More of our racking customers want deep lanes that they can fill without driving a truck into the rack. I'd like us to build a flat battery shuttle for that: it runs along the lane under the stored pallets, picks one up, carries it and sets it down, all from a radio handset. It only goes forward and back. It has to take 1500 kg on pallets 1200 mm wide, do 0.9 m/s empty and at least 0.6 m/s loaded, lift in 4 s or less, and work eight hours on a charge. It's a 24 V machine. The longest lanes are 50 m, so the radio has to reach that far.

The rail shape is settled with the rack people. Pallets rest on the top flanges. The running ledges are 135 mm lower and 47 mm wide, with 918 ±3 mm clear between their inner lips and 1012 mm between the rail webs. Uprights stand every 1050 mm, and on the ground level the ledges are 160 mm off the floor. Leave 10 mm under a stored pallet and carry it at least 20 mm clear of the rails. A normal truck, with forks 45 mm thick and up to 150 mm wide, must put the shuttle in at the lane's front. Keep it under 280 kg and 1200 mm long. If it hits the lane's end loaded at full speed, nothing may break. People at either end must be able to stop it, and it mustn't drive off while charging.

We'd sell about 150 a year, mid-priced, each with a starter length of lane of about 4 m. Warehouses are dry but dusty. We have the usual handling-equipment shop: machining, welding, sheet and tube work, and painting, with suppliers nearby for castings, forgings, mouldings, extrusions, rubber, printed parts, heat treatment, galvanising and electronics.

## Design

**What the load and the rails ask for**

I allow 250 kg for the cart, so loaded it is 1750 kg, or 4.3 kN a wheel if the pallet sits centrally. The lift raises 1500 kg plus about 40 kg of its own moving parts: 15.1 kN. Hitting the lane's end at 0.9 m/s brings ½ × 1750 × 0.9² = 709 J.

The clearances need at least 30 mm of lift. I take 40: the lowered strips pass 15 under a stored pallet, and a raised pallet clears the rails by 25.

**A body hung between the rails**

A cart wholly above the ledges would have 120 mm of height. The lift gearhead's flange is 116 square, and with a 4 mm floor and a 2 mm deck that makes 122 before any clearance. So the body hangs between the lips, 890 wide in 918, and the wheels, the strips and the frame's ends reach out over the ledges. The skids end 198 below the strips, 82 above a ground-level floor.

The battery lies in the middle between two cross members. The lift motor lies ahead of it, and the travel motor behind the rear axle.

**Raising 15 kN and holding it**

Self-locking screws, about 30% efficient, would need 15.1 kN × 0.04 m / 4 s / 0.3 = 503 W: all of a 500 W motor, just to meet the time limit. Hydraulic cylinders would need their flows balanced under an off-centre pallet, and a leaking valve would let the load sink.

I use four cranks of 20 mm throw. Each carries a 52 mm track roller in the level slot of a yoke under the strips. Both ends of the stroke are dead centres, so the load rests without motor torque. The worst torque is 15.1 kN × 0.02 m = 302 N m. The motor gives 1.59 N m × 300 × 0.82 = 391 N m, and half a turn takes 3 s.

Driving one lift shaft from the other would put 5.5 kN in the first chain and on the gearhead's bearing. Instead a double 12-tooth pinion drives each shaft through its own 12B chain and 18-tooth sprocket. Each pulls 151 N m / 54.9 mm = 2.75 kN, in opposite directions. A jacking screw tensions the front chain and a sliding shoe the rear one.

The 35 mm shafts run in flange bearings on the inner walls. The roller is 84 mm outside the bearing's middle: 3.8 kN × 84 mm = 319 N m bends the shaft between its bearings too. With the chain's pull that gives about 110 MPa at the sprocket's keyway. The keyway's notch and the 42CrMo4's heat treatment aren't in that sum, so the shafts' fatigue is still to be worked out. Four 25 mm pins in bronze bushes keep the strips upright and take braking forces.

**Wheels that fit a narrow ledge**

A 4 mm rail with its bends leaves 35 mm of flat on the ledge, so the wheels are 100 × 32. Polyurethane is softer and would flatten more under 4.3 kN on so narrow a tread, so the tyres are cast polyamide on steel hubs. The wheel's middle is 68 mm outside its bearing's, which gives about 82 MPa at the driven axle's sprocket keyway, and about 140 with the chain's pull at peak torque. The axle turns under this load, so it needs the same fatigue sum.

The 750 W motor drives the rear axle through 16:1 and a 1:1 chain. At 2750 rpm that is 0.9 m/s. Rated torque at the axle is 2.39 × 16 × 0.92 = 35 N m, or 700 N at the rail, with 1400 N at peak. Loaded, the peak needs a friction of 0.16 under the two driven wheels.

Four acetal guide rollers span 912 across the lips, which leaves 3 a side and needs no setting.

**The lane's ends**

Two sensors at each end look for targets on the end stops. One slows the cart at 1500 mm and the other stops it at 200. Stopping in those 1300 mm from 0.9 m/s takes 0.31 m/s², or 545 N loaded, within the rated thrust.

If that fails, 80 mm polyurethane buffers take the hit. At 500 N/mm each, two absorb 709 J in about 38 mm, with 19 kN on each. On the cart's own posts they would make it 1184 long and use up nearly all of the 1200. So they sit on the lane's stops, and the cart carries only steel posts with 10 mm pads.

**Making 150 a year**

- Frame: laser-cut S235, 10 mm for walls, 6 for ends and cross members, 4 for the floor. Tabs in slots set the walls' widths for welding, and most threads are cut afterwards.
- Strips: extruded 6063, which gives the grooves, slopes and skirts in one section. They lie on folded 6 mm S355 beams.
- Axles, shafts, cranks, hubs and pins: turned, with ground seats where bearings or bushes run. Yokes are milled and their upper tracks hardened.
- Corner caps: vacuum-formed ABS, 2.5 mm with 3° of draft. At 300 of each hand a year an injection mould would be slow to pay back.
- Chain shoe: printed in PA12.
- Covers and brackets: cut and bent sheet.
- Rails: folded and galvanised, on welded supports every 1050.

Motors, gearheads, bearings, chains, track rollers, cells and controls are bought.

**Power, stopping and cables**

Seven 50 Ah cells hold 7 × 3.7 × 50 = 1295 Wh. A mushroom button at each end acts on a safety relay, which opens the contactor, both drivers' torque-off inputs and the brake feed. The charger's plug opens the same circuit until it is out and reset is pressed.

Deep in a lane nobody reaches the cart's own buttons, and the handset may be at the other end. So two radio stop stations are to come in the box with the handset, to hang on the rack's uprights, one at each end of the lane and about 1.1 m above the floor. Each has a latching mushroom button and a reset button. The cart's receiver has two fail-safe contacts in series with the cart's buttons. They open when either station is pressed or has been silent for 0.5 s, in which the cart runs 0.9 × 0.5 = 0.45 m before its brakes close; the braking distance comes on top, to be measured loaded. The stations must move with the cart from lane to lane. Only their receiver is in the model yet, not the stations or the handset.

Supply and signal cables keep mostly to opposite inner walls and pass the cross members in grommets. None passes through a chain's loop or crosses a moving joint.

**Assembly and service**

The lift shafts and axles slide in through 46 mm holes in the side plates. Cranks, rollers and yokes follow, then the travel drive, axles and wheels. The beams come down with their guide blocks loose on the pins, and the blocks are screwed fast where the pins put them. Then come the lift drive, chains, the rest of the electrics, covers, strips, battery and deck. For service, eight screws free the deck and two more the battery, once its plug is drawn.

**Check against the brief**

- 1500 kg: lift torque met by calculation, 391 N m against 302; fatigue of shafts and axles to be worked out; tyres, off-centre loads and the rail between supports to be tested.
- Speed: 0.9 m/s empty met by gearing; 0.6 m/s loaded to be tested, with grip on dusty rails.
- Lift in 4 s: met, 3 s at rated speed, with 1 s left for starting and stopping.
- Pallet clearances: met with a flat pallet, 15 and 25 mm; a loaded pallet's sag to be tested. Each has 5 mm to spare for it, and the second must also take the give of tyres and beams.
- Rails: width met, with 3 mm a side at nominal gauge and 1.5 at the tightest. With the guide rollers against one lip, the caps and wheels pass that rail's web by only about 3 mm, and a raised strip its screw heads by 3.6. At the widest gauge the opposite wheels then run up to 3.5 mm off the flat, onto the lip's bend. This stays open: the tyres' pressure on the 25.5 mm of tread still bearing must be worked out, and if it is too high, the guide rollers must be sprung to centre the cart, as rigid ones can lose less than 1.5 mm of play a side before they jam at the tightest gauge.
- Length: met, 1075 mm over the stop buttons. These stand 15.5 mm beyond the buffers, so a flat wall would hit them first.
- 280 kg: estimated at 230 to 250; to be weighed.
- Forks: met at the lane's front, with 83 mm under the pads. The channels are 175 wide, but the lane's sensor targets leave 158 of that for each fork, so a 150 mm fork has only 4 mm a side; to be tried with a truck, and the targets narrowed if it rubs. On a flat floor there are only 26 mm, so there the cart must stand on blocks over 19 mm high, still to be drawn.
- Eight hours: 1295 Wh allows 162 W on average; the draw can't be worked out until the buyer gives the pallets an hour; to be tested.
- 50 m radio: to be tested under loaded racks.
- End impact: not shown yet. The supplier must confirm that the buffers take 38 mm of their 80, and the stops, bolts, rails, pads and posts must be worked out for 19 kN a side; to be tested.
- Stop at both ends, no driving while charging: the second is met by the circuit. The first stays open until the kit has a fail-safe radio station for each end of the lane, which acts on the cart's safety relay and can be reset from that end. No cart may be released until these stops have been tested over 50 m under loaded racks. To be proved on the first cart.
- 1200 mm pallets, 24 V, starter lane: met; pallets reach 54 mm past each top flange, seven cells in series give 21 to 28.7 V, and the rails are 4050 mm long.
- Dust: shaft and axle bearings are sealed; chains, bushes and sensor windows to be tested.
- Price: not costed.

The wheel arches are open. In the lane the rail webs cover them. Outside it the key switch locks out the handset's commands, though not the radio stops, and the jog buttons work only while held.

design.py (build123d, millimetres) builds the pieces and their assembly, and ends with product, the parts list, where each made piece names the folder of its shop programs. Its other words: bodies: what moves as one, the first standing still; joins: how the copies of a body hold; joints: a tree, each at 0 in the pose drawn; lifts_off: kept on by its weight, or free to be pulled out; stops: copies that meet at the end of a range; loops: pins that close a linkage; couples: gears, screws, belts and cables; followers: pushed along until they touch; cables: drawn only; order: each copy with the way it comes from, and how far; show: about six seconds of the product at work; along: threaded on before the wire is fixed; carries: the load of its use; yearly: how many are made in a year; spec: the ratings, loads, sizes and flows of such a product; drives: what moves each axis; tools: tool points with their payload; unit: two parts of one bought reducer or screw. Part 1 of 4:

FILE: design.py
"""Two-way radio pallet shuttle, 24 V, 1500 kg, on a short length of its lane."""
import math
from collections import namedtuple
from functools import cache

from build123d import *

# x runs across the lane and y along it. Heights are measured from the top of the lowered strips.
TOP = 280  # the lowered strips above the floor

# Lane
LANE_L, LANE_Y, RAIL_T = 4050, -725, 4  # a short length of the lane and its middle
LIP_X, WEB_X, FLANGE_X = 459, 506, 546
LEDGE_Z, FLANGE_Z, LIP_Z, RETURN_Z = -120, 15, -175, -11
RAIL_HOLE, RAIL_PITCH, RAIL_ROWS = 9, 50, (-156, -12)  # rows in the lip and in the web
TIE_PITCH, TIE, TIE_WALL, TIE_Z = 1050, 50, 2, -240
SUPPORT_Y = [LANE_Y + (k - 1.5) * TIE_PITCH for k in range(4)]  # the lane is entered at the front and closed at the rear
ENTRY_TIE_H = 25  # the entry bay's tie lies flat on the floor: 83 under the shuttle's pads for a 45 mm fork
POST, POST_L, POST_WALL, POST_H = 40, 80, 4, 152
CLEAT_H, CLEAT_T = 30, 10
BRACKET_T, BRACKET_FOOT, BRACKET_TAB, BRACKET_TOP = 6, 620, (637, 680), -15
BRACKET_HOLES = [(665, -38 - 48 * k) for k in range(3)]
STOP_Y, STOP_T, STOP_X, STOP_Z, STOP_H = LANE_L // 2 - 110, 10, 440, -74, 80  # end stops, from the lane's middle
CHEEK_L, STOP_BOLTS = 100, [(y, z) for y in (35, 85) for z in (-20, 20)]
FLAG_X, FLAG_Z = (318, 450), (-205, -57)  # a lane sensor's target: from 1500 away, 2.5 degrees to each side of its aim, 2.8 up and down; the forks pass between two
STOP_BUFFER_D, STOP_BUFFER_L = 50, 80  # about 500 N/mm: two take the loaded shuttle's 700 J in 37 mm

# Welded frame
HALF_L = 474  # to the end plates' inner faces
WALL_T, PLATE_T, PAN_T = 10, 6, 4
SIDE_X, INNER_X = 435, 300  # inner faces of the side plates and the inner walls
WALL_TOP, SIDE_TOP, BELLY = -26, -20, -166
FLOOR = BELLY + PAN_T
END_Y = HALF_L + PLATE_T
CROSS_Y = (-62, 114)
WEB_Y, WEB_TOP = 75, -52  # webs between the inner walls and the side plates
WALL_TAB, TAB_Z, PAN_TAB, PAN_TAB_Y, TAB_PLAY = (5, 20), -94, (40, 3), (-280, 0, 280), 0.25  # tabs in laser-cut slots hold the walls' widths to 0.5 while they are welded
SIGNAL_WAY, CONTROL_WAY, CHARGE_WAY = (-281, -144), (216, -112), (243, -142)  # x and z of grommets in the cross members
GROMMETS = [SIGNAL_WAY, (281, -144), (262, -88), CONTROL_WAY, CHARGE_WAY]
GROMMET_HOLE, GROMMET_BORE = 26, 20
TRUNK_X, TRUNK_Y, BRANCH_X, COMMAND_Y = -180, (240, 332), -146, -335  # the signal cables go round the lift chains, on the floor
SADDLE_WINDOW = 24
SADDLES = [(-45, TRUNK_Y[0], 90), (TRUNK_X, sum(TRUNK_Y) / 2, 0), (-230, TRUNK_Y[1], 90), *[(SIGNAL_WAY[0], y, 0) for y in (294, 195, 26, -195, -298, -356)],
           (-200, COMMAND_Y, 90), (BRANCH_X, 300, 0), (281, -200, 0), (254, 210, 0), (60, 350, 90)]  # x, y and turn
SKID_X, SKID_W, SKID_H, SKID_WALL, SKID_L = 385, 100, 32, 3, 760  # off its lane the shuttle stands on the skids, with the caps 8 clear
RIB_X, RIB_W, RIB_T, RIB_L = 155, 10, 15, 890
PAD_X, PAD_W, PAD_L, PAD_T, PAD_R = 245, 150, 140, 6, 4  # the forks bear on these pads, 3 below the caps
GUSSET_Z, GUSSET_W, GUSSET_L = -97, 47, 64  # behind each buffer
ACCESS_D = 46  # the axles and lift shafts go in through the side plates
CABLE_PORT = (432, -131, 11)  # along, height and diameter of the sensor cables' holes in the inner walls

# Running gear
AXLE_Y, AXLE_D, AXLE_HALF = 350, 35, 486
WHEEL_D, WHEEL_W, WHEEL_X, CROWN, TYRE_EDGE = 100, 32, 468, 0.25, 1.5  # the whole tread lies on the ledge's flat
RIM_D, RIM_PRESS, TYRE_WEB, WEB_PLAY = 76, 0.08, 8, 0.1  # steel backs the tread beyond the web; a ring clamps the tyre's web to the hub, and swelling tightens it
TYRE_RING, TYRE_PCD, TYRE_BOLT_COUNT, TYRE_HOLE, TYRE_TAP = (84, 4), 63, 6, 6.2, 15  # M6 at 5 N m: 12 MPa on the web, 150 N m by friction; at 35 N m the shanks alone would bear with 4 MPa
AXLE_Z = LEDGE_Z + WHEEL_D / 2
WHEEL_BORE, BOSS_D, BOSS_L, RECESS_D, RECESS = 30, 50, 18, 46, 13  # the disc clamps the hub against the axle's shoulder, 5 clear of the side plate
DISC_D, DISC_T = 44, 5
SHAFT_FIT, BAR_FIT, PRESS_FIT = 0.02, 0.04, 0.03  # g6 journals, f7 bars and p6 seats in H7 bores
JOURNAL_L = 70  # ground behind each shoulder, past the bearing
GUIDE_D, GUIDE_TREAD, GUIDE_NOSE_D, GUIDE_H, GUIDE_Y = 80, 16, 44, 40, 430  # the cone leads into the lane and clears the lip's screws
GUIDE_PLAY = 3  # a side: the rollers span 912 in a gauge of 918 +-3, and need no setting
GUIDE_X, GUIDE_STUD_D, GUIDE_STUD_PITCH, GUIDE_STUD_L, GUIDE_PRESS = LIP_X - GUIDE_D / 2 - GUIDE_PLAY, 12, 1.5, 25, 0.08  # each KR32 stud (ISO 7063) is screwed in from below, into a weld nut
FOLLOWER_D, FOLLOWER_W, FOLLOWER_SIDE, GUIDE_WASHER_T, GUIDE_LIP_D = 32, 14, 0.6, 2.5, 27  # the stud track roller inside it
LUG_W, LUG_L, LUG_TOP = 2 * (SIDE_X + WALL_T - GUIDE_X), 70, -116
Flanged = namedtuple("Flanged", "long wide bolts flange high middle bore seat ring short outer rim grub end")
UCFL207 = Flanged(161, 90, 130, 15, 34, 19, 35, 72, 42.9, 17.5, 20, 46.1, 8, 6)
Key = namedtuple("Key", "wide high deep long")  # DIN 6885 A; deep: in the shaft
WHEEL_KEY, SHAFT_KEY, CRANK_KEY = Key(8, 7, 4, 28), Key(10, 8, 5, 40), Key(10, 8, 5, 32)
AXLE_KEY, KEY_6, LIFT_KEY = Key(10, 8, 5, 28), Key(6, 6, 3.5, 25), Key(10, 8, 5, 56)
WHEEL_KEY_X, SPROCKET_KEY_X, CRANK_KEY_X = 468, 222, 319
KEY_SLIDE = 38  # a sprocket's key drops in beside the hub and slides under it

# Chains to ISO 606
Chain = namedtuple("Chain", "pitch roller inside inner pin wide plate tooth")
CHAIN_08B, CHAIN_12B = Chain(12.7, 8.51, 7.75, 11.3, 4.45, 17, 11.8, 7.2), Chain(19.05, 12.07, 11.68, 15.62, 5.72, 22.7, 16.13, 11.1)
Sprocket = namedtuple("Sprocket", "chain teeth bore hub long key grub rows", defaults=[(0,)])  # the set screw and the rows of teeth, from the first row
ROW_GAP = 34  # a double sprocket for two single chains
AXLE_SPROCKET, TRAVEL_SPROCKET = Sprocket(CHAIN_08B, 17, 35, 55, 28, AXLE_KEY, 14), Sprocket(CHAIN_08B, 17, 20, 42, 28, KEY_6, 14)  # a straight key passes the smaller hub to the motor foot's screws
SHAFT_SPROCKET, LIFT_SPROCKET = Sprocket(CHAIN_12B, 18, 35, 60, 35, SHAFT_KEY, 17), Sprocket(CHAIN_12B, 12, 32, 52, 62, LIFT_KEY, 17, (0, ROW_GAP))
CHAIN_X = 232  # the travel chain
Loop = namedtuple("Loop", "first second links")
TRAVEL_LOOP = Loop(AXLE_SPROCKET, TRAVEL_SPROCKET, 30)
LIFT_LOOP, TIMING_LOOP = Loop(SHAFT_SPROCKET, LIFT_SPROCKET, 26), Loop(SHAFT_SPROCKET, LIFT_SPROCKET, 56)  # to the front and to the rear shaft: 2.75 kN each, pulling against each other
TRAVEL_DIP = 20  # degrees that the travel chain falls from the axle to its motor


def pitch_radius(s):
    return s.chain.pitch / 2 / math.sin(math.pi / s.teeth)


def span(loop):
    """Centre distance of a chain loop, and the lean of its runs in radians."""
    pitch, n1, n2, c = loop.first.chain.pitch, loop.first.teeth, loop.second.teeth, 1000
    for _ in range(20):
        lean = math.asin((pitch_radius(loop.first) - pitch_radius(loop.second)) / c)
        c = (loop.links - (n1 + n2) / 2 - (n1 - n2) * lean / math.pi) * pitch / 2 / math.cos(lean)
    return c, lean


def phases(loop, dip=0):
    """With the first sprocket's keyway on top: the first roller's place in pitches, and the angle of the second's keyway."""
    c, lean = span(loop)
    start = (-math.degrees(lean) - dip) * loop.first.teeth / 360 % 1
    run = c * math.cos(lean) / loop.first.chain.pitch
    return start, 90 - dip - math.degrees(lean) - ((start - run + 0.5) % 1 - 0.5) * 360 / loop.second.teeth


# Lift
SHAFT_Y, SHAFT_Z, SHAFT_D, SHAFT_HALF = (span(LIFT_LOOP)[0] + span(TIMING_LOOP)[0]) / 2, -92, 35, 338
RING_X = INNER_X - UCFL207.middle + UCFL207.short - UCFL207.ring  # the bearings' inner rings end here; hub and spacer lie against them
TIMING_X = RING_X - SHAFT_SPROCKET.long + CHAIN_12B.tooth / 2  # both lift chains run on the left
LIFT_CHAIN_X, SPACER_D, SPACER_WALL = TIMING_X - ROW_GAP, 42, 3
TIMING_KEY_X = RING_X - SHAFT_KEY.long / 2
SHOE_L, SHOE_W, SHOE_H, SHOE_R, SHOE_LEG = 40, 30, 12, 40, (20, 10, 36)  # the shoe takes up the rear chain's slack run
SHOE_SCREW_X, SHOE_SCREWS, SHOE_LIFT = TIMING_X + (SHOE_W + SHOE_LEG[0]) / 2, (10, 28), 45
SHOE_Y = CROSS_Y[1] - PLATE_T / 2
SHOE_Z = (SHAFT_Z - (pitch_radius(SHAFT_SPROCKET) + CHAIN_12B.plate / 2) / math.cos(span(TIMING_LOOP)[1])
          + (SHAFT_Y - SHOE_Y + SHOE_L / 2) * math.tan(span(TIMING_LOOP)[1]) - SHOE_H - 0.1)
THROW = 20
STROKE = 2 * THROW
CRANK_X, CRANK_BORE, CRANK_HUB, CRANK_HUB_L, CRANK_D, CRANK_L = 302, 34, 56, 13, 70, 50.5  # its hub reaches through the inner wall, 3.5 clear of the bearing; its shoulder is 5 clear of the wall
CRANK_BORE_L, CRANK_RELIEF, CRANK_WEB, CRANK_SINK = SHAFT_HALF - CRANK_X, (42, 3), 6, 14  # it slides on by hand, over its key; the end screw clamps it to the shaft's end
PULL_HOLES = [(0, 12.5), (0, -12.5)]  # two M6 screws in these push a tight crank off
ROLLER_D, ROLLER_W, PIN_D, PIN_L = 52, 25, 25, 29  # NUTR 25
CLIP_GROOVE, CLIP_T = 23.9, 1.2  # DIN 471, 25 mm
BEAM_X = CRANK_X + CRANK_L + ROLLER_W / 2
BEAM_T, BEAM_W, BEAM_BOTTOM, BEAM_EDGES, BEAM_L = 6, 58, -46, (300, 467), 932
YOKE_T, YOKE_L, YOKE_H, YOKE_SCREW_Y = 22, 122, 104, 35
SLOT_H, SLOT_RUN = ROLLER_D + 0.2, STROKE + 6
SLOT_DROP = BEAM_BOTTOM - (SHAFT_Z - THROW + ROLLER_D / 2) + SLOT_H / 2  # the slot's middle below the yoke's top
GUIDE_PIN_Y, GUIDE_PIN_D, GUIDE_PIN_L, COLLAR_D, COLLAR_L, RUNNING_FIT = 142, 25, 113, 40, 12, 0.2
PILOT_D, PILOT_L, PILOT_MOUTH = 16, 5, 18  # each pin's pilot sits in a reamed hole of the beam, H7/f7, and holds the strip parallel to the lane
BLOCK_L, BLOCK_W, BLOCK_H, BLOCK_Z, BLOCK_SCREW_Z, BLOCK_HOLE = 80, 50, 50, -90.5, 14, 12  # the blocks find their places on the pins before they are screwed fast
BUSH_D, BUSH_L, BUSH_FLANGE, BUSH_PRESS = 32, 20, (39, 3.5), 0.05
VANE_T, VANE_D, VANE_R, VANE_W, VANE_X = 10, 54, 45, 18, 224
SWITCH_R, SWITCH_WALL_X, SWITCH_GAP = 37, 203, 50

# Gearmotors
Gearmotor = namedtuple("Gearmotor", "case case_l square pilot bolts thread shaft shaft_l key key_at flange stator_l brake_l encoder_l plug_y ratio")
TRAVEL_UNIT = Gearmotor(80, 111, 0, 50, 70, 6, 20, 54, KEY_6, 37, 80, 110, 40, 25, -18, 16)
LIFT_UNIT = Gearmotor(115, 165, 20, 90, 130, 8, 32, 70, LIFT_KEY, 39, 60, 110, 35, 24, 18, 200)
MOTOR_X, PLUG_L = 185, 12
LIFT_X, BULKHEAD = LIFT_CHAIN_X - 30, (80, 62)  # the lift gearhead's face; its plate reaches so far ahead of and above the axis
LIFT_FLANGE, T_NUT, T_SLOT = LIFT_UNIT.case + 1, (15, 6, 9.7, 12), 10.2  # DIN 508 M8 x 10: square, head, tongue, height; the screws go in from the motor's side, clear of the chains
JACK_LUG, JACK_UP, JACK_GAP, JACK_L = (24, 28), 34, 6, 30  # a screw in this lug pushes the gearhead back along its slots
TRAVEL_Y = AXLE_Y + span(TRAVEL_LOOP)[0] * math.cos(math.radians(TRAVEL_DIP))
TRAVEL_Z = AXLE_Z - span(TRAVEL_LOOP)[0] * math.sin(math.radians(TRAVEL_DIP))
LIFT_Y = span(LIFT_LOOP)[0] - SHAFT_Y
FOOT_W, FOOT_END, BED_START, BED_TOP = 84, 273, 181, FLOOR + WALL_T
FOOT_SCREWS, TAKE_UP = [(x, y) for x in (212, 260) for y in (-29, 29)], 5

# Strips and deck
STRIP_L, STRIP_T, SKIRT_T = 944, 8, 4
STRIP_IN, STRIP_FLAT, STRIP_OUT, SLOPE_DROP, SKIRT_Z = 254, (300, 482), 495, (21, 15), -60  # with the guide rollers on a lip, the outer skirt passes the web's screw heads by 3.6
GROOVE_X, GROOVE_W, GROOVE_DEEP = [334 + 19 * k for k in range(5)], 13, 3.5
SKIRT_GAPS, GAP_R = [(STRIP_OUT - SKIRT_T / 2, 110, -16), (STRIP_IN + SKIRT_T / 2, 36, -48)], 5  # x, length and top of the gaps for wheels and axles
END_SKIRT_Z = -70  # raised, it still dips behind the end plate
DROP_T, DROP_PLAY, DROP_Z, DROP, DROP_FOOT = 1.5, 0.5, (-50, -24), 18, 20  # the drop skirt stays down while the strip rises 18, then hangs 4 below the deck's top and shuts the axles' gaps
DROP_PINS, DROP_PIN, DROP_SLOT, DROP_SPARE, DROP_WASHER_T = [(y, -34) for y in (-420, 0, 420)], (4.2, 6), 5, 3, 0.8  # flush clinch standoffs that slide in slots of the strip
STRIP_SCREWS = [(x, y) for x in (312, 456) for y in (-441, -147, 147, 441)]
DECK_W, DECK_L, DECK_T, DECK_FLANGE = 500, 988, 2, (16, 900)
DECK_SCREW_X, DECK_SCREW_Y = (-143, -48, 48, 143), 466
EYE = (167, -388)  # the front pallet sensor; the rear one stands opposite
EYE_SHELF, EYE_HOLE = -50, 15

# End covers; the rear end repeats the front
CAP_IN, CAP_OUT, CAP_TOP, SHOULDER_X = 251.5, 500, -10, 297
WING_Z, BLOCK_X, CAP_BELLY, CAP_BOTTOM = -112, (329, 445), -169, -190
CAP_OUTLINE = [(CAP_IN, WALL_TOP - 1, 8), (CAP_IN, CAP_BELLY, 8), (BLOCK_X[0] - 4, CAP_BELLY, 3), (BLOCK_X[0] + 2, CAP_BOTTOM, 10), (BLOCK_X[1], CAP_BOTTOM, 10),
               (BLOCK_X[1], WING_Z, 4), (CAP_OUT, WING_Z, 26), (CAP_OUT, CAP_TOP, 22), (SHOULDER_X, CAP_TOP, 20)]
CAP_WALL, CAP_DRAFT, CAP_EDGE, CAP_GAP = 2.5, 3, 5, 0.5
CAP_POST, PANEL_POST = 30, 20
CAP_H, FACE_H = CAP_POST + CAP_WALL, PANEL_POST + CAP_WALL
CAP_ROUND, CAP_CHIN, RECESS_BEVEL = (462, 50), 14, 7  # where the round corner starts, and its radius; how far the block's chin falls back
CAP_SCREW, SLOT_AT, SLOT_SIZE = (331, -68), (331, -131), (33, 18)
BUFFER_AT, BUFFER_D, BUFFER_L, BUFFER_PAD, BUFFER_FLOOR = (472, -84), 35, 42, 10, 2  # a pad on a steel post; the stroke is in the lane's stops
AERIAL_AT = (-385, -85)
PORT_HEIGHTS = (CABLE_PORT[1], AERIAL_AT[1] - 20)
FASCIA_T, FASCIA_HALF, FASCIA_BACK, KEEL_HALF, NOTCH_Z = 2, 250.5, 26, 163, -161
KEEL_SCREW_X, KEEL_SCREW_Y = (-110, 0, 110), 462
WINDOW_W, WINDOW_Z, PANE, RANGER_Z = 70, -50, (86, 26, 3), -41
PANEL_L, PANEL_H, PANEL_T, PANEL_Z, PANEL_SCREW_X = 618, 60, 2, -87, 280
LAMP_X = [-210 + 35 * k for k in range(4)]
START_X, KEY_SWITCH_X, JOG_X, JOG_DZ, ESTOP_X, ROCKER_X, RESET_AT = -69, 74, 105, 12, 160, 221, (242, PANEL_Z + 12)
METER, METER_BODY, ROCKER, ROCKER_BODY = (88, 44), (80, 37), (22, 28), (18, 24)
FRONT_HOLES = [*[(x, PANEL_Z, 22.3) for x in (*LAMP_X, ESTOP_X)], (START_X, PANEL_Z, 12.2), (KEY_SWITCH_X, PANEL_Z, 16.2),
               *[(JOG_X, PANEL_Z + s * JOG_DZ, 7.2) for s in (1, -1)], (*RESET_AT, 7.2)]
FRONT_CUTOUTS = [(0, *METER_BODY), (ROCKER_X, *ROCKER_BODY)]
CHARGE_X = ROCKER_X  # the charging socket, on the rear panel
REAR_HOLES = [(x, PANEL_Z, 22.3) for x in (ESTOP_X, CHARGE_X)]
LANE_SENSOR, LANE_TAPS, LANE_TOE, LANE_SWING = (30, 16), (24, 11), 2, 2  # it swivels about its front screw, and is aimed 2 degrees outward, at the middle of its target
LANE_SHELF, LANE_FEET = (30, 29, 20), [(x, -22) for x in (-9, 9)]  # its bracket: width, reach and leg
RANGER, RANGER_OUT, RANGER_DEEP, RANGER_TILT = (52, 20), 14, 25, 8  # aimed up, it sees a stored pallet from 1400 to 400 away
RANGER_TAPS, RANGER_FEET, RANGER_NOTCH = (-8, -19), [(38, RANGER_Z - 2 + s * 6) for s in (1, -1)], (62, -57)

# Battery and electrics
CELL, CELL_COUNT, CELL_GAP, POLE_Y, POLE_H = (43, 148, 98), 7, 2, 55, 5
CELL_PITCH = CELL[0] + CELL_GAP
CELL_X = [-150 + CELL_PITCH * k for k in range(CELL_COUNT)]
CELL_PAD, CELL_WALL_T, CELL_WALL_H = (140, 90, 3), 4, 95  # foam, squeezed by a third between the cells and two welded walls
CASE_L, CASE_W, CASE_H, CASE_T, CASE_TAB, LID_FOOT = 370, 154, 116, 1.5, (110, 22), 20
BATTERY_Y, TRAY_T, TRAY_LIP, TRAY_END = sum(CROSS_Y) / 2, 2, 25, (110, 14)
BATTERY_Z = FLOOR + TRAY_T
POLE_Z = CASE_T + CELL[2] + POLE_H
LINK_W, LINK_T, LINK_BOW, LOCK_T = 18, 2, 4, 1.6
LID_SCREW_Y, LID_SCREW_Z, HOLD_X = 40, 14, CASE_L / 2 + 12
PEG_AT, PEG_D = (HOLD_X, 50), 6  # only one of the lid's feet has a hole for it
HANDLE_X, HANDLE_SCREW, BAIL_D, BAIL_Z, BAIL_HALF, BAIL_REACH = 155, (13, 67), 8, 6, 55, 58  # raised, a bail leaves 102 x 58 for the hand
GUARD = (320, 146, 1)
SOCKET_Y, SOCKET_Z, SOCKET_D = -20, 92, 30
FUSE_AT, CONTACTOR_AT, STUD_AT, POWER_EARS, STUD_EARS, POWER_POLES = (243, 45), (280, 57), (243, -46), 38, 18, 18
POWER_FEET = [*[(x, y + s * POWER_EARS) for x, y in (FUSE_AT, CONTACTOR_AT) for s in (1, -1)], *[(STUD_AT[0] + s * STUD_EARS, STUD_AT[1]) for s in (1, -1)]]
DRIVER, DRIVER_X, DRIVER_Y, DRIVER_EAR = (150, 40, 90), 90, 308, 16
RESISTOR, RESISTOR_AT, RESISTOR_EARS = (65, 28, 24), (-85, DRIVER_Y), 39
CONTROL_AT, CONTROL_PLATE, CONTROL_T, MOUNT_H = (-20, 173), (360, 100), 2, 10
CONTROL_MOUNTS, DIN_L, DIN_SCREW_X = [(x, y) for x in (-170, 170) for y in (-38, 38)], 320, (-140, 140)
DIN_Z = FLOOR + MOUNT_H + CONTROL_T
MODULES = {"Terminal block": (-128, 56, 44), "Controller": (-43, 110, 62), "Analogue extension": (36, 45, 62), "Safety relay": (72, 23, 62), "Radio receiver": (112, 52, 58),
           "Charge interlock": (147, 16, 62)}  # x, width, height
MODULE_W, MODULE_FOOT, MODULE_STEP = 88, 3, 36
BOARD, BOARD_AT, BOARD_T, BOARD_POST = (170, 70), (-48, -408), 1.6, 10
BOARD_HOLES = [(x, y) for x in (-80, 0, 80) for y in (-30, 30)]
BOARD_PLUGS = {"controller": (-40, 28), "analogue": (45, 30), "lamps": (-56, -28), "meter": (-20, -28), "switches": (20, -28), "sensors": (56, -28)}
SHEET_T = 2  # sensor brackets
EYE_FEET, SWITCH_FEET = [(26, y) for y in (-9, 9)], [(26, y) for y in (-30, 30)]
CLEAR = {3: 3.4, 4: 4.5, 5: 5.5, 6: 6.6, 8: 9, 10: 11, 12: 13.5, 14: 15.5}
SUNK = {6: 13.5, 14: 31.5}  # mouths of the countersinks for ISO 10642
PITCH = {3: 0.5, 4: 0.7, 5: 0.8, 6: 1, 7: 0.75, 8: 1.25, 10: 1.5, 12: 1.75, 14: 2}
CLINCH = {3: (4.2, 6.3, 1.5), 4: (5.4, 7.9, 2), 5: (6.4, 8.7, 2)}  # clinch nuts: hole, body and height
SIDES = (1, -1)
UP = (Align.CENTER, Align.CENTER, Align.MIN)
DOWN = (Align.CENTER, Align.CENTER, Align.MAX)

# Tapped holes of the floor pan and of an end plate: place and thread
PAN_TAPS = [*[(x, s * KEEL_SCREW_Y, 4) for x in KEEL_SCREW_X for s in SIDES], *[(s * HOLD_X, BATTERY_Y, 6) for s in SIDES],
            *[(DRIVER_X + s * (DRIVER[0] / 2 + DRIVER_EAR - 5), e * DRIVER_Y, 4) for s in SIDES for e in SIDES],
            *[(CONTROL_AT[0] + x, CONTROL_AT[1] + y, 4) for x, y in CONTROL_MOUNTS], *[(BOARD_AT[0] + x, BOARD_AT[1] + y, 3) for x, y in BOARD_HOLES],
            *[(s * (EYE[0] - 20 - x), s * (EYE[1] - y), 4) for x, y in EYE_FEET for s in SIDES], *[(SWITCH_WALL_X + x, SHAFT_Y + y, 4) for x, y in SWITCH_FEET],
            *[(x, y, 4) for x, y in POWER_FEET], *[(RESISTOR_AT[0] + s * RESISTOR_EARS, RESISTOR_AT[1], 4) for s in SIDES]]
END_TAPS = [tap for s in SIDES for tap in [(s * CAP_SCREW[0], CAP_SCREW[1], 5), (s * PANEL_SCREW_X, PANEL_Z, 5), (s * BUFFER_AT[0], BUFFER_AT[1], 6),
                                           *[(s * SLOT_AT[0] + x, SLOT_AT[1] + z, 3) for x, z in LANE_FEET]]] + [(*foot, 3) for foot in RANGER_FEET]


def outline(corners):
    """A face through corners (x, y) or (x, y, radius)."""
    if sum(a[0] * b[1] - a[1] * b[0] for a, b in zip(corners, [*corners[1:], corners[0]])) < 0:
        corners = corners[::-1]
    with BuildSketch(mode=Mode.PRIVATE) as face:
        Polygon(*[c[:2] for c in corners], align=None)
        for x, y, *radius in corners:
            if radius and radius[0]:
                fillet(face.vertices().sort_by_distance((x, y, 0))[0], radius[0])
    return face.sketch


def mirrored(half):
    """The corners of a whole outline from those of its right half."""
    return [*half, *[(-x, *rest) for x, *rest in reversed(half) if x]]


def folded(path, t, radius=None):
    """The section of a sheet that lies to the left of a path of square turns; thin sheet is bent at a radius of one thickness."""
    points, r = [Vector(*p) for p in path], radius or t
    lefts = [Vector(0, 0, t).cross((b - a).normalized()) for a, b in zip(points, points[1:])]
    near, far = [path[0]], [tuple(points[0] + lefts[0])[:2]]
    for p, a, b in zip(points[1:], lefts, lefts[1:]):
        turns_left = a.cross(b).Z > 0
        near.append((p.X, p.Y, r + t if turns_left else r))
        far.append((*tuple(p + a + b)[:2], r if turns_left else r + t))
    return outline([*near, path[-1], tuple(points[-1] + lefts[-1])[:2], *reversed(far)])


def turned(profile):
    """A solid of revolution about z, from corners (radius, z) or (radius, z, fillet)."""
    with BuildPart(mode=Mode.PRIVATE) as body:
        with BuildSketch(Plane.XZ):
            add(outline(profile))
        revolve(axis=Axis.Z)
    return body.part


def across_y(section, length):
    """A section in x and z, drawn out along y to both sides."""
    return extrude(Plane.XZ * section, amount=length / 2, both=True, mode=Mode.PRIVATE)


def keyway_top(bore, key):
    return bore / 2 + key.high - key.deep + 0.3


# ---------------------------------------------------------------- lane

RAIL_HOLE_Y = [RAIL_PITCH * (k + 0.5) - LANE_L / 2 for k in range(LANE_L // RAIL_PITCH)]
SCREW_Y = [s * RAIL_PITCH / 2 for s in SIDES]  # two screws in each row at every support
POST_X = LIP_X + RAIL_T + POST / 2


def make_rail():
    path = [(FLANGE_X, RETURN_Z), (FLANGE_X, FLANGE_Z), (WEB_X, FLANGE_Z), (WEB_X, LEDGE_Z), (LIP_X, LEDGE_Z), (LIP_X, LIP_Z)]
    with BuildPart() as rail:
        add(across_y(folded(path, RAIL_T), LANE_L))
        with BuildSketch(Plane.YZ.offset(LIP_X)):
            with Locations([(y, z) for z in RAIL_ROWS for y in RAIL_HOLE_Y]):
                Circle(RAIL_HOLE / 2)
            with Locations([(s * (STOP_Y + y), STOP_Z + z) for y, z in STOP_BOLTS for s in SIDES]):
                Circle(CLEAR[10] / 2)
        extrude(amount=WEB_X + RAIL_T - LIP_X, mode=Mode.SUBTRACT)
    return rail.part


def tie(high):
    with BuildPart() as tube:
        with BuildSketch(Plane.YZ):
            RectangleRounded(TIE, high, 2 * TIE_WALL)
            RectangleRounded(TIE - 2 * TIE_WALL, high - 2 * TIE_WALL, TIE_WALL, mode=Mode.SUBTRACT)
        extrude(amount=POST_X - POST / 2, both=True)
        Cylinder(3, high, align=DOWN, mode=Mode.SUBTRACT)  # vent
    return tube.part


def make_cross_tie():
    return tie(TIE)


def make_entry_tie():
    return tie(ENTRY_TIE_H)


def make_rail_post():
    with BuildPart() as tube:
        with BuildSketch():
            RectangleRounded(POST, POST_L, 2 * POST_WALL)
            RectangleRounded(POST - 2 * POST_WALL, POST_L - 2 * POST_WALL, POST_WALL, mode=Mode.SUBTRACT)
        extrude(amount=POST_H)
        with Locations([Location((0, y, TOP + RAIL_ROWS[0]), (0, -90, 0)) for y in SCREW_Y]):
            Cylinder(CLEAR[8] / 2, POST, align=UP, mode=Mode.SUBTRACT)  # nuts are welded behind them
    return tube.part


def make_rail_cleat():  # behind the web
    with BuildPart() as cleat:
        Box(POST_L, CLEAT_H, CLEAT_T, align=UP)
        with Locations([(y, 0) for y in SCREW_Y]):
            Hole(4)  # M8
    return cleat.part


def make_rail_bracket():
    under, back, toe, prop = LEDGE_Z - RAIL_T, WEB_X + RAIL_T + 1, LIP_X + 3 * RAIL_T, FLANGE_X - 9
    near, far = BRACKET_TAB
    with BuildPart() as bracket:
        extrude(outline([(toe, LIP_Z), (WEB_X, -TOP), (BRACKET_FOOT, -TOP, 4), (far, -170, 4), (far, BRACKET_TOP, 4), (near, BRACKET_TOP, 4), (near, -87, 3), (near - 62, -28, 4), (prop, -28, 4),
                         (prop, FLANGE_Z - RAIL_T), (back + 4, FLANGE_Z - RAIL_T), (back, FLANGE_Z - 10), (back, under), (toe, under)]), amount=BRACKET_T)
        with Locations(BRACKET_HOLES):
            Hole(CLEAR[12] / 2)  # for the rack's upright
    return bracket.part


def make_end_stop():
    top, bottom = STOP_Z + STOP_H / 2, STOP_Z - STOP_H / 2
    with BuildPart() as stop:
        extrude(outline([(WEB_X, bottom), (WEB_X, top), (STOP_X, top, 8), (STOP_X - 25, FLAG_Z[1], 8), (FLAG_X[0], FLAG_Z[1], 8), (FLAG_X[0], FLAG_Z[0], 8),
                         (FLAG_X[1], FLAG_Z[0], 8), (FLAG_X[1], bottom, 5)]), amount=STOP_T / 2, both=True)
        with Locations(BUFFER_AT):
            Hole(5)  # M10
    return stop.part


def make_stop_cheek():
    with BuildPart() as cheek:
        extrude(outline([(STOP_T, -STOP_H / 2), (STOP_T + CHEEK_L, -STOP_H / 2, 6), (STOP_T + CHEEK_L, STOP_H / 2, 6), (STOP_T, STOP_H / 2)]), amount=STOP_T / 2, both=True)
        with Locations(STOP_BOLTS):
            Hole(CLEAR[10] / 2)
    return cheek.part


def make_stop_gusset():
    side = WEB_X - STOP_T
    with BuildPart() as gusset:
        extrude(outline([(STOP_X, STOP_T), (side, STOP_T), (side, CHEEK_L), (side - 10, CHEEK_L), (STOP_X, STOP_T + 10)]), amount=STOP_T / 2, both=True)
    return gusset.part


# ---------------------------------------------------------------- frame

AXLE_BOLTS = [(e * AXLE_Y + s * UCFL207.bolts / 2, AXLE_Z) for e in SIDES for s in SIDES]
SHAFT_BOLTS = [(e * SHAFT_Y + s * UCFL207.bolts / 2, SHAFT_Z) for e in SIDES for s in SIDES]
BLOCK_BOLTS = [(e * GUIDE_PIN_Y, BLOCK_Z + s * BLOCK_SCREW_Z) for e in SIDES for s in SIDES]
CORNER = (GUIDE_X - GUIDE_D / 2 - 8, GUIDE_Y - GUIDE_D / 2 - 8)  # room for the guide rollers
WALL_END = [(HALF_L, TAB_Z - WALL_TAB[1] / 2), *[(HALF_L + WALL_TAB[0], TAB_Z - s * WALL_TAB[1] / 2) for s in SIDES], (HALF_L, TAB_Z + WALL_TAB[1] / 2),
            (HALF_L, END_SKIRT_Z - 4), (BEAM_L / 2 - 4, END_SKIRT_Z - 4, 3), (BEAM_L / 2 - 4, SIDE_TOP)]  # the tab, and the notch that a strip's end skirt dips into


def make_side_plate():
    with BuildPart() as plate:
        extrude(outline(mirrored([(CORNER[1], BELLY), (CORNER[1], LUG_TOP, 5), (HALF_L, LUG_TOP), *WALL_END])), amount=WALL_T)
        with Locations([(e * AXLE_Y, AXLE_Z) for e in SIDES], [(e * SHAFT_Y, SHAFT_Z) for e in SIDES]):
            Hole(ACCESS_D / 2)
        with Locations([(y, z, WALL_T) for y, z in AXLE_BOLTS]):
            CounterSinkHole(CLEAR[14] / 2, SUNK[14] / 2, counter_sink_angle=90)
    return plate.part


def make_inner_wall():
    with BuildPart() as wall:
        extrude(outline(mirrored([(HALF_L, FLOOR), *WALL_END])), amount=WALL_T)
        with Locations([(y, FLOOR) for y in PAN_TAB_Y]):
            Box(*PAN_TAB, WALL_T, align=(Align.CENTER, Align.MAX, Align.MIN))
        with Locations([(e * SHAFT_Y, SHAFT_Z) for e in SIDES]):
            Hole(CRANK_HUB / 2 + 3)
        with Locations([(e * AXLE_Y, AXLE_Z) for e in SIDES]):
            Hole(AXLE_D / 2 + 5)
        with Locations(SHAFT_BOLTS):
            Hole(CLEAR[14] / 2)
        with Locations(BLOCK_BOLTS):
            Hole(BLOCK_HOLE / 2)
        with Locations([(e * CABLE_PORT[0], z) for e in SIDES for z in PORT_HEIGHTS]):
            Hole(CABLE_PORT[2] / 2)
    return wall.part


def make_end_plate():
    top, inset = WALL_TOP - FASCIA_T, 1
    half = [(BLOCK_X[0] - 2, BELLY), (BLOCK_X[0] + 4, CAP_BOTTOM + inset, 8), (BLOCK_X[1] - inset, CAP_BOTTOM + inset, 9), (BLOCK_X[1] - inset, WING_Z + inset, 5),
            (CAP_OUT - inset, WING_Z + inset, 25), (CAP_OUT - inset, CAP_TOP - inset, 21), (SHOULDER_X, CAP_TOP - inset, 19), (CAP_IN + 1, top)]
    with BuildPart() as plate:
        with BuildSketch():
            add(outline(mirrored(half)))
            with Locations([(s * 153, PANEL_Z) for s in SIDES]):
                RectangleRounded(202, 48, 6, mode=Mode.SUBTRACT)  # the controls reach through
            with Locations((0, PANEL_Z)):
                Circle(10, mode=Mode.SUBTRACT)
            with Locations((0, top)):
                RectangleRounded(RANGER_NOTCH[0], 2 * (top - RANGER_NOTCH[1]), 3, mode=Mode.SUBTRACT)  # distance sensor
            with Locations([(x, top) for x in DECK_SCREW_X]):
                RectangleRounded(12, 7, 2, mode=Mode.SUBTRACT)  # the fascia's nuts pass
            with Locations([(s * SLOT_AT[0], SLOT_AT[1]) for s in SIDES]):
                RectangleRounded(LANE_SENSOR[0] + 6, LANE_SENSOR[1] + 3, 2, mode=Mode.SUBTRACT)  # the lane sensor's tail swings here
            with Locations([(s * (x + WALL_T / 2), TAB_Z) for x in (INNER_X, SIDE_X) for s in SIDES]):
                Rectangle(WALL_T + TAB_PLAY, WALL_TAB[1] + TAB_PLAY, mode=Mode.SUBTRACT)
            with Locations(AERIAL_AT):
                Circle(CLEAR[10] / 2, mode=Mode.SUBTRACT)
            for x, z, thread in END_TAPS:
                with Locations((x, z)):
                    Circle(thread / 2, mode=Mode.SUBTRACT)
        extrude(amount=-PLATE_T)
    return plate.part


def make_cross_member():
    low, near, far, bridge = SKIRT_Z - 4, SHOE_W / 2 + 0.5 - TIMING_X, -SHOE_W / 2 - TIMING_X, SKIRT_Z - 24
    notch = [(STRIP_IN + 8, WALL_TOP), (STRIP_IN + 8, low, 3), (DECK_W / 2 - 6, low, 3), (DECK_W / 2 - 6, WALL_TOP)]
    upper_way = [(near, WALL_TOP), (near, low, 4), (-STRIP_IN - 8, low, 3), (-STRIP_IN - 8, WALL_TOP)]
    lower_way = [(far, FLOOR), (far, bridge, 4), (near, bridge, 4), (near, FLOOR)]
    with BuildPart() as member:
        with BuildSketch():
            add(outline([(-INNER_X, FLOOR), *lower_way, (INNER_X, FLOOR), (INNER_X, WALL_TOP), *notch, *upper_way, (-INNER_X, WALL_TOP)]))
            with Locations((-SHOE_SCREW_X, SHOE_Z + (sum(SHOE_SCREWS) + SHOE_LIFT) / 2)):
                SlotCenterToCenter(SHOE_SCREWS[1] - SHOE_SCREWS[0] + SHOE_LIFT, CLEAR[6], rotation=90, mode=Mode.SUBTRACT)  # the chain shoe slides here
        extrude(amount=PLATE_T / 2, both=True)
        with Locations(GROMMETS):
            Hole(GROMMET_HOLE / 2)
        with Locations([(x, (FLOOR + WALL_TOP) / 2) for x in (-100, 0, 100)]):
            Hole(35)
    return member.part


def make_buffer_gusset():
    near = SIDE_X + WALL_T
    with BuildPart() as gusset:
        extrude(outline([(near, 0), (near + GUSSET_W, 0), (near + GUSSET_W, 10), (near + 10, GUSSET_L), (near, GUSSET_L)]), amount=PLATE_T / 2, both=True)
    return gusset.part


def make_frame_web():
    near = INNER_X + WALL_T
    with BuildPart() as web:
        extrude(outline([(near, FLOOR + 8), (near + 8, FLOOR), (SIDE_X - 8, FLOOR), (SIDE_X, FLOOR + 8), (SIDE_X, WEB_TOP), (near, WEB_TOP)]), amount=PLATE_T / 2, both=True)
    return web.part


def make_floor_pan():
    with BuildPart() as pan:
        extrude(outline(mirrored([(CORNER[0], -HALF_L), (CORNER[0], -CORNER[1], 5), (SIDE_X, -CORNER[1]), (SIDE_X, CORNER[1]), (CORNER[0], CORNER[1], 5), (CORNER[0], HALF_L)])), amount=PAN_T)
        for x, y, thread in PAN_TAPS:
            with Locations((x, y)):
                Hole(thread / 2)
        with Locations([(x, TRAVEL_Y + y) for x, y in FOOT_SCREWS]):
            Hole(CLEAR[10] / 2)
        with Locations((PEG_AT[0], BATTERY_Y + PEG_AT[1])):
            Hole(PEG_D / 2)
        with Locations([(s * (INNER_X + WALL_T / 2), y) for y in PAN_TAB_Y for s in SIDES]):
            Box(WALL_T + TAB_PLAY, PAN_TAB[0] + TAB_PLAY, PAN_T, align=UP, mode=Mode.SUBTRACT)
    return pan.part


def make_skid():
    with BuildPart() as skid:
        add(across_y(folded([(-SKID_W / 2, SKID_H), (-SKID_W / 2, 0), (SKID_W / 2, 0), (SKID_W / 2, SKID_H)], SKID_WALL), SKID_L))
    return skid.part


def make_fork_rib():
    with BuildPart() as rib:
        Box(RIB_W, RIB_L, RIB_T)
    return rib.part


def make_grip_pad():
    with BuildPart() as pad:
        with BuildSketch():
            RectangleRounded(PAD_W, PAD_L, PAD_R)
        extrude(amount=PAD_T)
    return pad.part


def make_roller_lug():  # the welding jig holds the four lugs by their holes
    near = HALF_L - GUIDE_Y
    with BuildPart() as lug:
        with BuildSketch():
            add(outline(mirrored([(LUG_W / 2, near - LUG_L, 8), (LUG_W / 2, near)])))
            Circle(GUIDE_STUD_D / 2, mode=Mode.SUBTRACT)
        extrude(amount=WALL_T)
    return lug.part


def make_motor_bed():
    with BuildPart() as bed:
        extrude(outline([(BED_START, -FOOT_W / 2, 4), (FOOT_END, -FOOT_W / 2, 4), (FOOT_END, FOOT_W / 2, 4), (BED_START, FOOT_W / 2, 4)]), amount=WALL_T)
        with Locations(FOOT_SCREWS):
            Hole(5)  # M10
    return bed.part


def make_motor_foot():
    start = MOTOR_X + WALL_T
    with BuildPart() as foot:
        with BuildSketch():
            add(outline([(start, -FOOT_W / 2), (FOOT_END, -FOOT_W / 2, 4), (FOOT_END, FOOT_W / 2, 4), (start, FOOT_W / 2)]))
            with Locations(FOOT_SCREWS):
                SlotCenterToCenter(TAKE_UP, CLEAR[10], rotation=90, mode=Mode.SUBTRACT)  # the chain is tensioned here
        extrude(amount=WALL_T)
    return foot.part


def bolt_circle(unit):
    return [(unit.bolts / 2 * math.cos(math.radians(a)), unit.bolts / 2 * math.sin(math.radians(a))) for a in (45, 135, 225, 315)]


def make_travel_motor_plate():
    with BuildPart() as plate:
        extrude(outline(mirrored([(FOOT_W / 2, BED_TOP - TRAVEL_Z), (FOOT_W / 2, FOOT_W / 2, 12)])), amount=WALL_T)
        Hole(TRAVEL_UNIT.pilot / 2 + 0.2)
        with Locations(bolt_circle(TRAVEL_UNIT)):
            Hole(CLEAR[TRAVEL_UNIT.thread] / 2)
    return plate.part


def make_lift_motor_plate():  # a bulkhead, welded to the floor pan and the front cross member
    (front, top), back, foot = BULKHEAD, LIFT_Y - CROSS_Y[0] + PLATE_T / 2, FLOOR - SHAFT_Z
    with BuildPart() as plate:
        with BuildSketch():
            add(outline([(back + 8, foot), (front, foot), (front, top, 10), (back, top), (back, foot + 8)]))
            SlotCenterToCenter(TAKE_UP, LIFT_UNIT.pilot + 0.4, mode=Mode.SUBTRACT)  # the front chain is tensioned here
            with Locations(bolt_circle(LIFT_UNIT)):
                RectangleRounded(T_NUT[0] + TAKE_UP + 2, T_SLOT, 1, mode=Mode.SUBTRACT)  # the nuts' tongues bear on the flanks
        extrude(amount=WALL_T)
    return plate.part


def make_jack_lug():
    wide, high = JACK_LUG
    with BuildPart() as lug:
        extrude(outline([(-wide / 2, -high / 2), (wide / 2, -high / 2, 4), (wide / 2, high / 2, 4), (-wide / 2, high / 2)]), amount=WALL_T)
        Hole(4)  # M8
    return lug.part


# ---------------------------------------------------------------- running gear and lift

END_TAP = 22  # threads in the ends of the axles, lift shafts and guide pins
Shaft = namedtuple("Shaft", "d half seat seat_l thread keyseats")  # seat: the stepped ends, with their fit; a keyseat is middle, length, key and the diameter there


def sliding_seat(s, x, key, slide=KEY_SLIDE):
    """The seat of a key that slides is longer toward the shaft's middle."""
    return s * (x - slide / 2), key.long + slide, key, SHAFT_D


IDLE_AXLE = Shaft(AXLE_D, AXLE_HALF, WHEEL_BORE + PRESS_FIT, AXLE_HALF - WHEEL_X + BOSS_L, 10, [(s * WHEEL_KEY_X, WHEEL_KEY.long, WHEEL_KEY, WHEEL_BORE) for s in SIDES])
DRIVE_AXLE = IDLE_AXLE._replace(keyseats=[*IDLE_AXLE.keyseats, sliding_seat(1, SPROCKET_KEY_X, AXLE_KEY)])
LIFT_SHAFT = Shaft(SHAFT_D, SHAFT_HALF, CRANK_BORE - SHAFT_FIT, CRANK_BORE_L, 8, [*[(s * CRANK_KEY_X, CRANK_KEY.long, CRANK_KEY, CRANK_BORE) for s in SIDES],
                                                                                    sliding_seat(1, SPROCKET_KEY_X, SHAFT_KEY), sliding_seat(-1, TIMING_KEY_X, SHAFT_KEY, KEY_SLIDE + ROW_GAP)])


def tapped(thread, deep):
    """What a tap and its drill take out, down from z = 0."""
    core, end = (thread - PITCH[thread]) / 2, -deep - 4 * PITCH[thread]
    return turned([(0, 0), (thread / 2, 0), (thread / 2, -deep), (core, -deep), (core, end), (0, end - core * math.tan(math.radians(31)))])


def shoulder_corners(s):
    """Radius and place of the corners from the bar down to its seat; a low step is only a lead-in."""
    r, seat, shoulder = (s.d - BAR_FIT) / 2, s.seat / 2, s.half - s.seat_l
    return [(r, shoulder - 0.4), (r - 0.4, shoulder), (seat, shoulder)] if r - seat > 1 else [(r, shoulder - 1), (seat, shoulder)]


def keyed_shaft(s):
    seat, hole = s.seat / 2, tapped(s.thread, END_TAP)
    end = [*shoulder_corners(s), (seat, s.half - 1), (seat - 1, s.half), (0, s.half)]
    with BuildPart() as shaft:
        with BuildSketch():
            add(outline(mirrored([(x, y) for y, x in end])))
        revolve(axis=Axis.X)
        for x, long, key, d in s.keyseats:
            with BuildSketch(Plane.XY.offset(d / 2 - key.deep)):
                with Locations((x, 0)):
                    SlotOverall(long, key.wide)
            extrude(amount=key.high, mode=Mode.SUBTRACT)
        with Locations([Location((side * s.half, 0, 0), (0, side * 90, 0)) for side in SIDES]):
            add(hole, mode=Mode.SUBTRACT)
    return shaft.part


def make_drive_axle():
    return keyed_shaft(DRIVE_AXLE)


def make_idle_axle():
    return keyed_shaft(IDLE_AXLE)


def make_lift_shaft():
    return keyed_shaft(LIFT_SHAFT)


TYRE_BOLTS = [place.position for place in PolarLocations(TYRE_PCD / 2, TYRE_BOLT_COUNT)]


def make_wheel_hub():
    bore, boss, rim, floor, hole = WHEEL_BORE / 2, BOSS_D / 2, (RIM_D + RIM_PRESS) / 2, WHEEL_W - RECESS, tapped(6, TYRE_TAP)
    with BuildPart() as hub:
        add(turned([(bore + 1, -BOSS_L), (boss - 0.5, -BOSS_L), (boss, 0.5 - BOSS_L), (boss, TYRE_WEB), (rim - 1, TYRE_WEB), (rim, TYRE_WEB + 1), (rim, WHEEL_W - 0.5), (rim - 0.5, WHEEL_W),
                    (RECESS_D / 2, WHEEL_W), (RECESS_D / 2, floor), (bore, floor), (bore, 1 - BOSS_L)]))
        Box(keyway_top(WHEEL_BORE, WHEEL_KEY), WHEEL_KEY.wide, 3 * WHEEL_W, align=(Align.MIN, Align.CENTER, Align.CENTER), mode=Mode.SUBTRACT)
        with Locations([Location((p.X, p.Y, TYRE_WEB), (180, 0, 0)) for p in TYRE_BOLTS]):
            add(hole, mode=Mode.SUBTRACT)
    return hub.part


def make_tyre():  # cast polyamide, conditioned to room moisture before it is turned: a polyurethane tread that fits the ledge would not bear 4.3 kN
    edge, bore, web = WHEEL_D / 2 - CROWN, RIM_D / 2, (BOSS_D + WEB_PLAY) / 2
    near, far = (edge, TYRE_EDGE), (edge, WHEEL_W - TYRE_EDGE)
    with BuildPart() as tyre:
        with BuildSketch(Plane.XZ):
            with BuildLine():
                Polyline(near, (edge - TYRE_EDGE, 0), (web, 0), (web, TYRE_WEB - 1), (web + 1, TYRE_WEB), (bore, TYRE_WEB), (bore, WHEEL_W - 1), (bore + 1, WHEEL_W), (edge - TYRE_EDGE, WHEEL_W), far)
                ThreePointArc(far, (WHEEL_D / 2, WHEEL_W / 2), near)
            make_face()
        revolve(axis=Axis.Z)
        with Locations(TYRE_BOLTS):
            Hole(TYRE_HOLE / 2)
    return tyre.part


def make_tyre_ring():
    with BuildPart() as ring:
        Cylinder(TYRE_RING[0] / 2, TYRE_RING[1], align=UP)
        Hole(BOSS_D / 2 + 0.2)
        with Locations(TYRE_BOLTS):
            Hole(CLEAR[6] / 2)
    return ring.part


FOLLOWER_Z = -GUIDE_WASHER_T - FOLLOWER_SIDE  # the top of the track roller's ring, below the lug


def make_guide_roller():  # pressed on the track roller; it hangs on it by its lip
    r, seat, low = GUIDE_D / 2, (FOLLOWER_D - GUIDE_PRESS) / 2, FOLLOWER_Z - FOLLOWER_W
    return turned([(GUIDE_LIP_D / 2, -1), (r - 1, -1), (r, -2), (r, -GUIDE_TREAD), (GUIDE_NOSE_D / 2, -GUIDE_H), (seat + 1, -GUIDE_H), (seat + 1, low - 2), (seat, low),
                   (seat, FOLLOWER_Z), (GUIDE_LIP_D / 2, FOLLOWER_Z)])


def make_wheel_disc():
    with BuildPart() as disc:
        Cylinder(DISC_D / 2, DISC_T, align=UP)
        Hole(CLEAR[10] / 2)
    return disc.part

def make_crank():  # the pin stands opposite the keyway
    bore, hub, pin, clip = CRANK_BORE / 2, CRANK_HUB / 2, (PIN_D - SHAFT_FIT) / 2, CRANK_L + ROLLER_W
    relief, run_out, seat = CRANK_RELIEF[0] / 2, CRANK_BORE_L - CRANK_RELIEF[1], CRANK_BORE_L + CRANK_WEB
    body = turned([(bore + 1, 0), (hub - 1, 0), (hub, 1), (hub, CRANK_HUB_L), (CRANK_D / 2 - 1, CRANK_HUB_L), (CRANK_D / 2, CRANK_HUB_L + 1), (CRANK_D / 2, CRANK_L), (CRANK_SINK / 2, CRANK_L),
                   (CRANK_SINK / 2, seat), (CLEAR[8] / 2, seat), (CLEAR[8] / 2, CRANK_BORE_L), (relief, CRANK_BORE_L), (relief, run_out), (bore, run_out), (bore, 1)])
    journal = turned([(0, CRANK_L), (pin, CRANK_L), (pin, clip), (CLIP_GROOVE / 2, clip), (CLIP_GROOVE / 2, clip + CLIP_T + 0.1), (pin, clip + CLIP_T + 0.1),
                      (pin, CRANK_L + PIN_L - 0.8), (pin - 0.8, CRANK_L + PIN_L), (0, CRANK_L + PIN_L)])
    with BuildPart() as crank:
        add(body)
        with Locations((-THROW, 0)):
            add(journal)
        Box(keyway_top(CRANK_BORE, CRANK_KEY), CRANK_KEY.wide, run_out, align=(Align.MIN, Align.CENTER, Align.MIN), mode=Mode.SUBTRACT)
        with Locations([(x, y, CRANK_BORE_L) for x, y in PULL_HOLES]):
            Cylinder(3, CRANK_L - CRANK_BORE_L, align=UP, mode=Mode.SUBTRACT)  # M6
    return crank.part


def make_sprocket_spacer():
    return make_ring(SPACER_D - 2 * SPACER_WALL, SPACER_D, ROW_GAP)


def make_chain_shoe():
    wide, thick, high = SHOE_LEG
    with BuildPart() as shoe:
        with BuildSketch(Plane.YZ):
            with Locations((-SHOE_L / 2, SHOE_H - SHOE_R)):
                Circle(SHOE_R)
            Rectangle(SHOE_L, SHOE_H, align=(Align.MAX, Align.MIN), mode=Mode.INTERSECT)
        extrude(amount=SHOE_W / 2, both=True)
        with Locations((-SHOE_W / 2, 0, 0)):
            Box(wide, thick, high, align=(Align.MAX, Align.MAX, Align.MIN))
        with Locations([Location((TIMING_X - SHOE_SCREW_X, 0, z), (90, 0, 0)) for z in SHOE_SCREWS]):
            Cylinder(CLEAR[6] / 2, thick, align=UP, mode=Mode.SUBTRACT)
    return shoe.part


YOKE_TAP, BLOCK_TAP = 18, 20


def make_yoke():
    hole = tapped(10, YOKE_TAP)
    with BuildPart() as yoke:
        with BuildSketch():
            with Locations((0, -YOKE_H / 2)):
                Rectangle(YOKE_L, YOKE_H)
            with Locations((0, -SLOT_DROP)):
                SlotCenterToCenter(SLOT_RUN, SLOT_H, mode=Mode.SUBTRACT)
        extrude(amount=YOKE_T / 2, both=True)
        chamfer([e for e in yoke.edges() if abs(e.center().Z) > YOKE_T / 2 - 0.1 and abs(e.center().Y + SLOT_DROP) < SLOT_H / 2 + 0.1 and abs(e.center().X) < YOKE_L / 2 - 1 and e.center().Z > 0], 0.5)
        with Locations([Location((s * YOKE_SCREW_Y, 0, 0), (-90, 0, 0)) for s in SIDES]):
            add(hole, mode=Mode.SUBTRACT)
    return yoke.part


def make_guide_pin():
    r, pilot, hole = (GUIDE_PIN_D - RUNNING_FIT) / 2, (PILOT_D - BAR_FIT) / 2, tapped(12, PILOT_L + END_TAP)
    with BuildPart() as pin:
        add(turned([(0, PILOT_L), (pilot - 0.5, PILOT_L), (pilot, PILOT_L - 0.5), (pilot, 0, 0.8), (COLLAR_D / 2 - 0.5, 0), (COLLAR_D / 2, -0.5), (COLLAR_D / 2, -COLLAR_L),
                    (r, -COLLAR_L, 0.8), (r, 1 - GUIDE_PIN_L), (r - 1, -GUIDE_PIN_L), (0, -GUIDE_PIN_L)]))
        with Locations((0, 0, PILOT_L)):
            add(hole, mode=Mode.SUBTRACT)
    return pin.part


BLOCK_BACK = INNER_X + WALL_T - BEAM_X


def make_guide_block():
    hole = tapped(10, BLOCK_TAP)
    with BuildPart() as block:
        with Locations((BLOCK_BACK + BLOCK_L / 2, 0)):
            Box(BLOCK_L, BLOCK_W, BLOCK_H)
        Hole(BUSH_D / 2)
        chamfer(block.edges().filter_by(GeomType.CIRCLE), 0.5)
        with Locations([Location((BLOCK_BACK, 0, s * BLOCK_SCREW_Z), (0, -90, 0)) for s in SIDES]):
            add(hole, mode=Mode.SUBTRACT)
    return block.part


BEAM_BOLT_Y = [e * y for e in SIDES for y in (SHAFT_Y - YOKE_SCREW_Y, SHAFT_Y + YOKE_SCREW_Y)]


def make_strip_beam():
    near, far, under = BEAM_X - BEAM_W / 2, BEAM_X + BEAM_W / 2, -STRIP_T - BEAM_T
    with BuildPart() as beam:
        add(across_y(folded([(BEAM_EDGES[0], under), (near, under), (near, BEAM_BOTTOM), (far, BEAM_BOTTOM), (far, under), (BEAM_EDGES[1], under)], BEAM_T), BEAM_L))
        with Locations([(BEAM_X, y) for y in BEAM_BOLT_Y]):
            Hole(CLEAR[10] / 2)
        with Locations([Location((BEAM_X, e * GUIDE_PIN_Y, BEAM_BOTTOM), (180, 0, 0)) for e in SIDES]):
            CounterSinkHole(PILOT_D / 2, PILOT_MOUTH / 2, counter_sink_angle=90)
        with Locations(STRIP_SCREWS):
            Hole(3)  # M6
    return beam.part


STRIP_SECTION = [(STRIP_IN, SKIRT_Z, 1), (STRIP_IN + SKIRT_T, SKIRT_Z, 1), (STRIP_IN + SKIRT_T, -SLOPE_DROP[0] - 3, 2), (STRIP_FLAT[0] - 7, -STRIP_T, 2), (STRIP_FLAT[1] + 2, -STRIP_T, 2),
                 (STRIP_OUT - SKIRT_T, -SLOPE_DROP[1] - 2, 2), (STRIP_OUT - SKIRT_T, SKIRT_Z, 1), (STRIP_OUT, SKIRT_Z, 1), (STRIP_OUT, -SLOPE_DROP[1], 10), (STRIP_FLAT[1], 0, 10),
                 *[c for x in reversed(GROOVE_X) for c in [(x + GROOVE_W / 2, 0, 3), (x, -GROOVE_DEEP, 4), (x - GROOVE_W / 2, 0, 3)]], (STRIP_FLAT[0], 0, 15), (STRIP_IN, -SLOPE_DROP[0], 5)]


def make_strip():
    with BuildPart() as strip:
        add(across_y(outline(STRIP_SECTION), STRIP_L))
        with Locations(STRIP_SCREWS):
            CounterSinkHole(CLEAR[6] / 2, SUNK[6] / 2, depth=STRIP_T, counter_sink_angle=90)
        for x, long, top in SKIRT_GAPS:
            with BuildSketch(Plane.YZ.offset(x)):
                with Locations([(s * AXLE_Y, top) for s in SIDES]):
                    RectangleRounded(long, -SKIRT_Z, GAP_R, align=(Align.CENTER, Align.MAX))
            extrude(amount=2 * SKIRT_T, both=True, mode=Mode.SUBTRACT)
        with BuildSketch(Plane.YZ.offset(STRIP_IN)):
            with Locations([(y, z + (DROP_SPARE - DROP) / 2) for y, z in DROP_PINS]):
                SlotOverall(DROP + DROP_SPARE + DROP_PIN[0], DROP_SLOT, rotation=90)
        extrude(amount=SKIRT_T, mode=Mode.SUBTRACT)
    return strip.part


def make_drop_skirt():  # lowered, it stands on the cross members, clear of the axles
    (low, top), half, sole = DROP_Z, DROP_FOOT / 2, SKIRT_Z - 4
    feet = [corner for y in CROSS_Y for corner in [(y - half, low, 3), (y - half, sole, 2), (y + half, sole, 2), (y + half, low, 3)]]
    with BuildPart() as skirt:
        extrude(outline([(-STRIP_L / 2, low, 2), *feet, (STRIP_L / 2, low, 2), (STRIP_L / 2, top, 2), (-STRIP_L / 2, top, 2)]), amount=DROP_T)
        with Locations(DROP_PINS):
            Hole(DROP_PIN[0] / 2)
    return skirt.part


def make_end_skirt():  # shuts the gap under a raised strip's end
    near, far, top = STRIP_IN + SKIRT_T + 1, STRIP_OUT - SKIRT_T - 1, -STRIP_T - 1
    with BuildPart() as skirt:
        extrude(outline([(near, END_SKIRT_Z, 2), (far, END_SKIRT_Z, 2), (far, -SLOPE_DROP[1] - 3), (STRIP_FLAT[1] + 1, top), (STRIP_FLAT[0] - 6, top), (near, -SLOPE_DROP[0] - 4)]), amount=SKIRT_T / 2, both=True)
    return skirt.part


def make_switch_vane():
    with BuildPart() as vane:
        with BuildSketch():
            Circle(VANE_D / 2)
            add(outline(mirrored([(VANE_W / 2, 0), (VANE_W / 2, VANE_R, 3)])))
            Circle(SHAFT_D / 2 + 0.1, mode=Mode.SUBTRACT)
            Rectangle(keyway_top(SHAFT_D, SHAFT_KEY), SHAFT_KEY.wide + 0.2, align=(Align.MIN, Align.CENTER), mode=Mode.SUBTRACT)
        extrude(amount=VANE_T)
        with Locations(Location((0, 0, VANE_T / 2), (0, 90, 0))):
            Cylinder(3, VANE_D, align=UP, mode=Mode.SUBTRACT)  # M6 set screw
    return vane.part
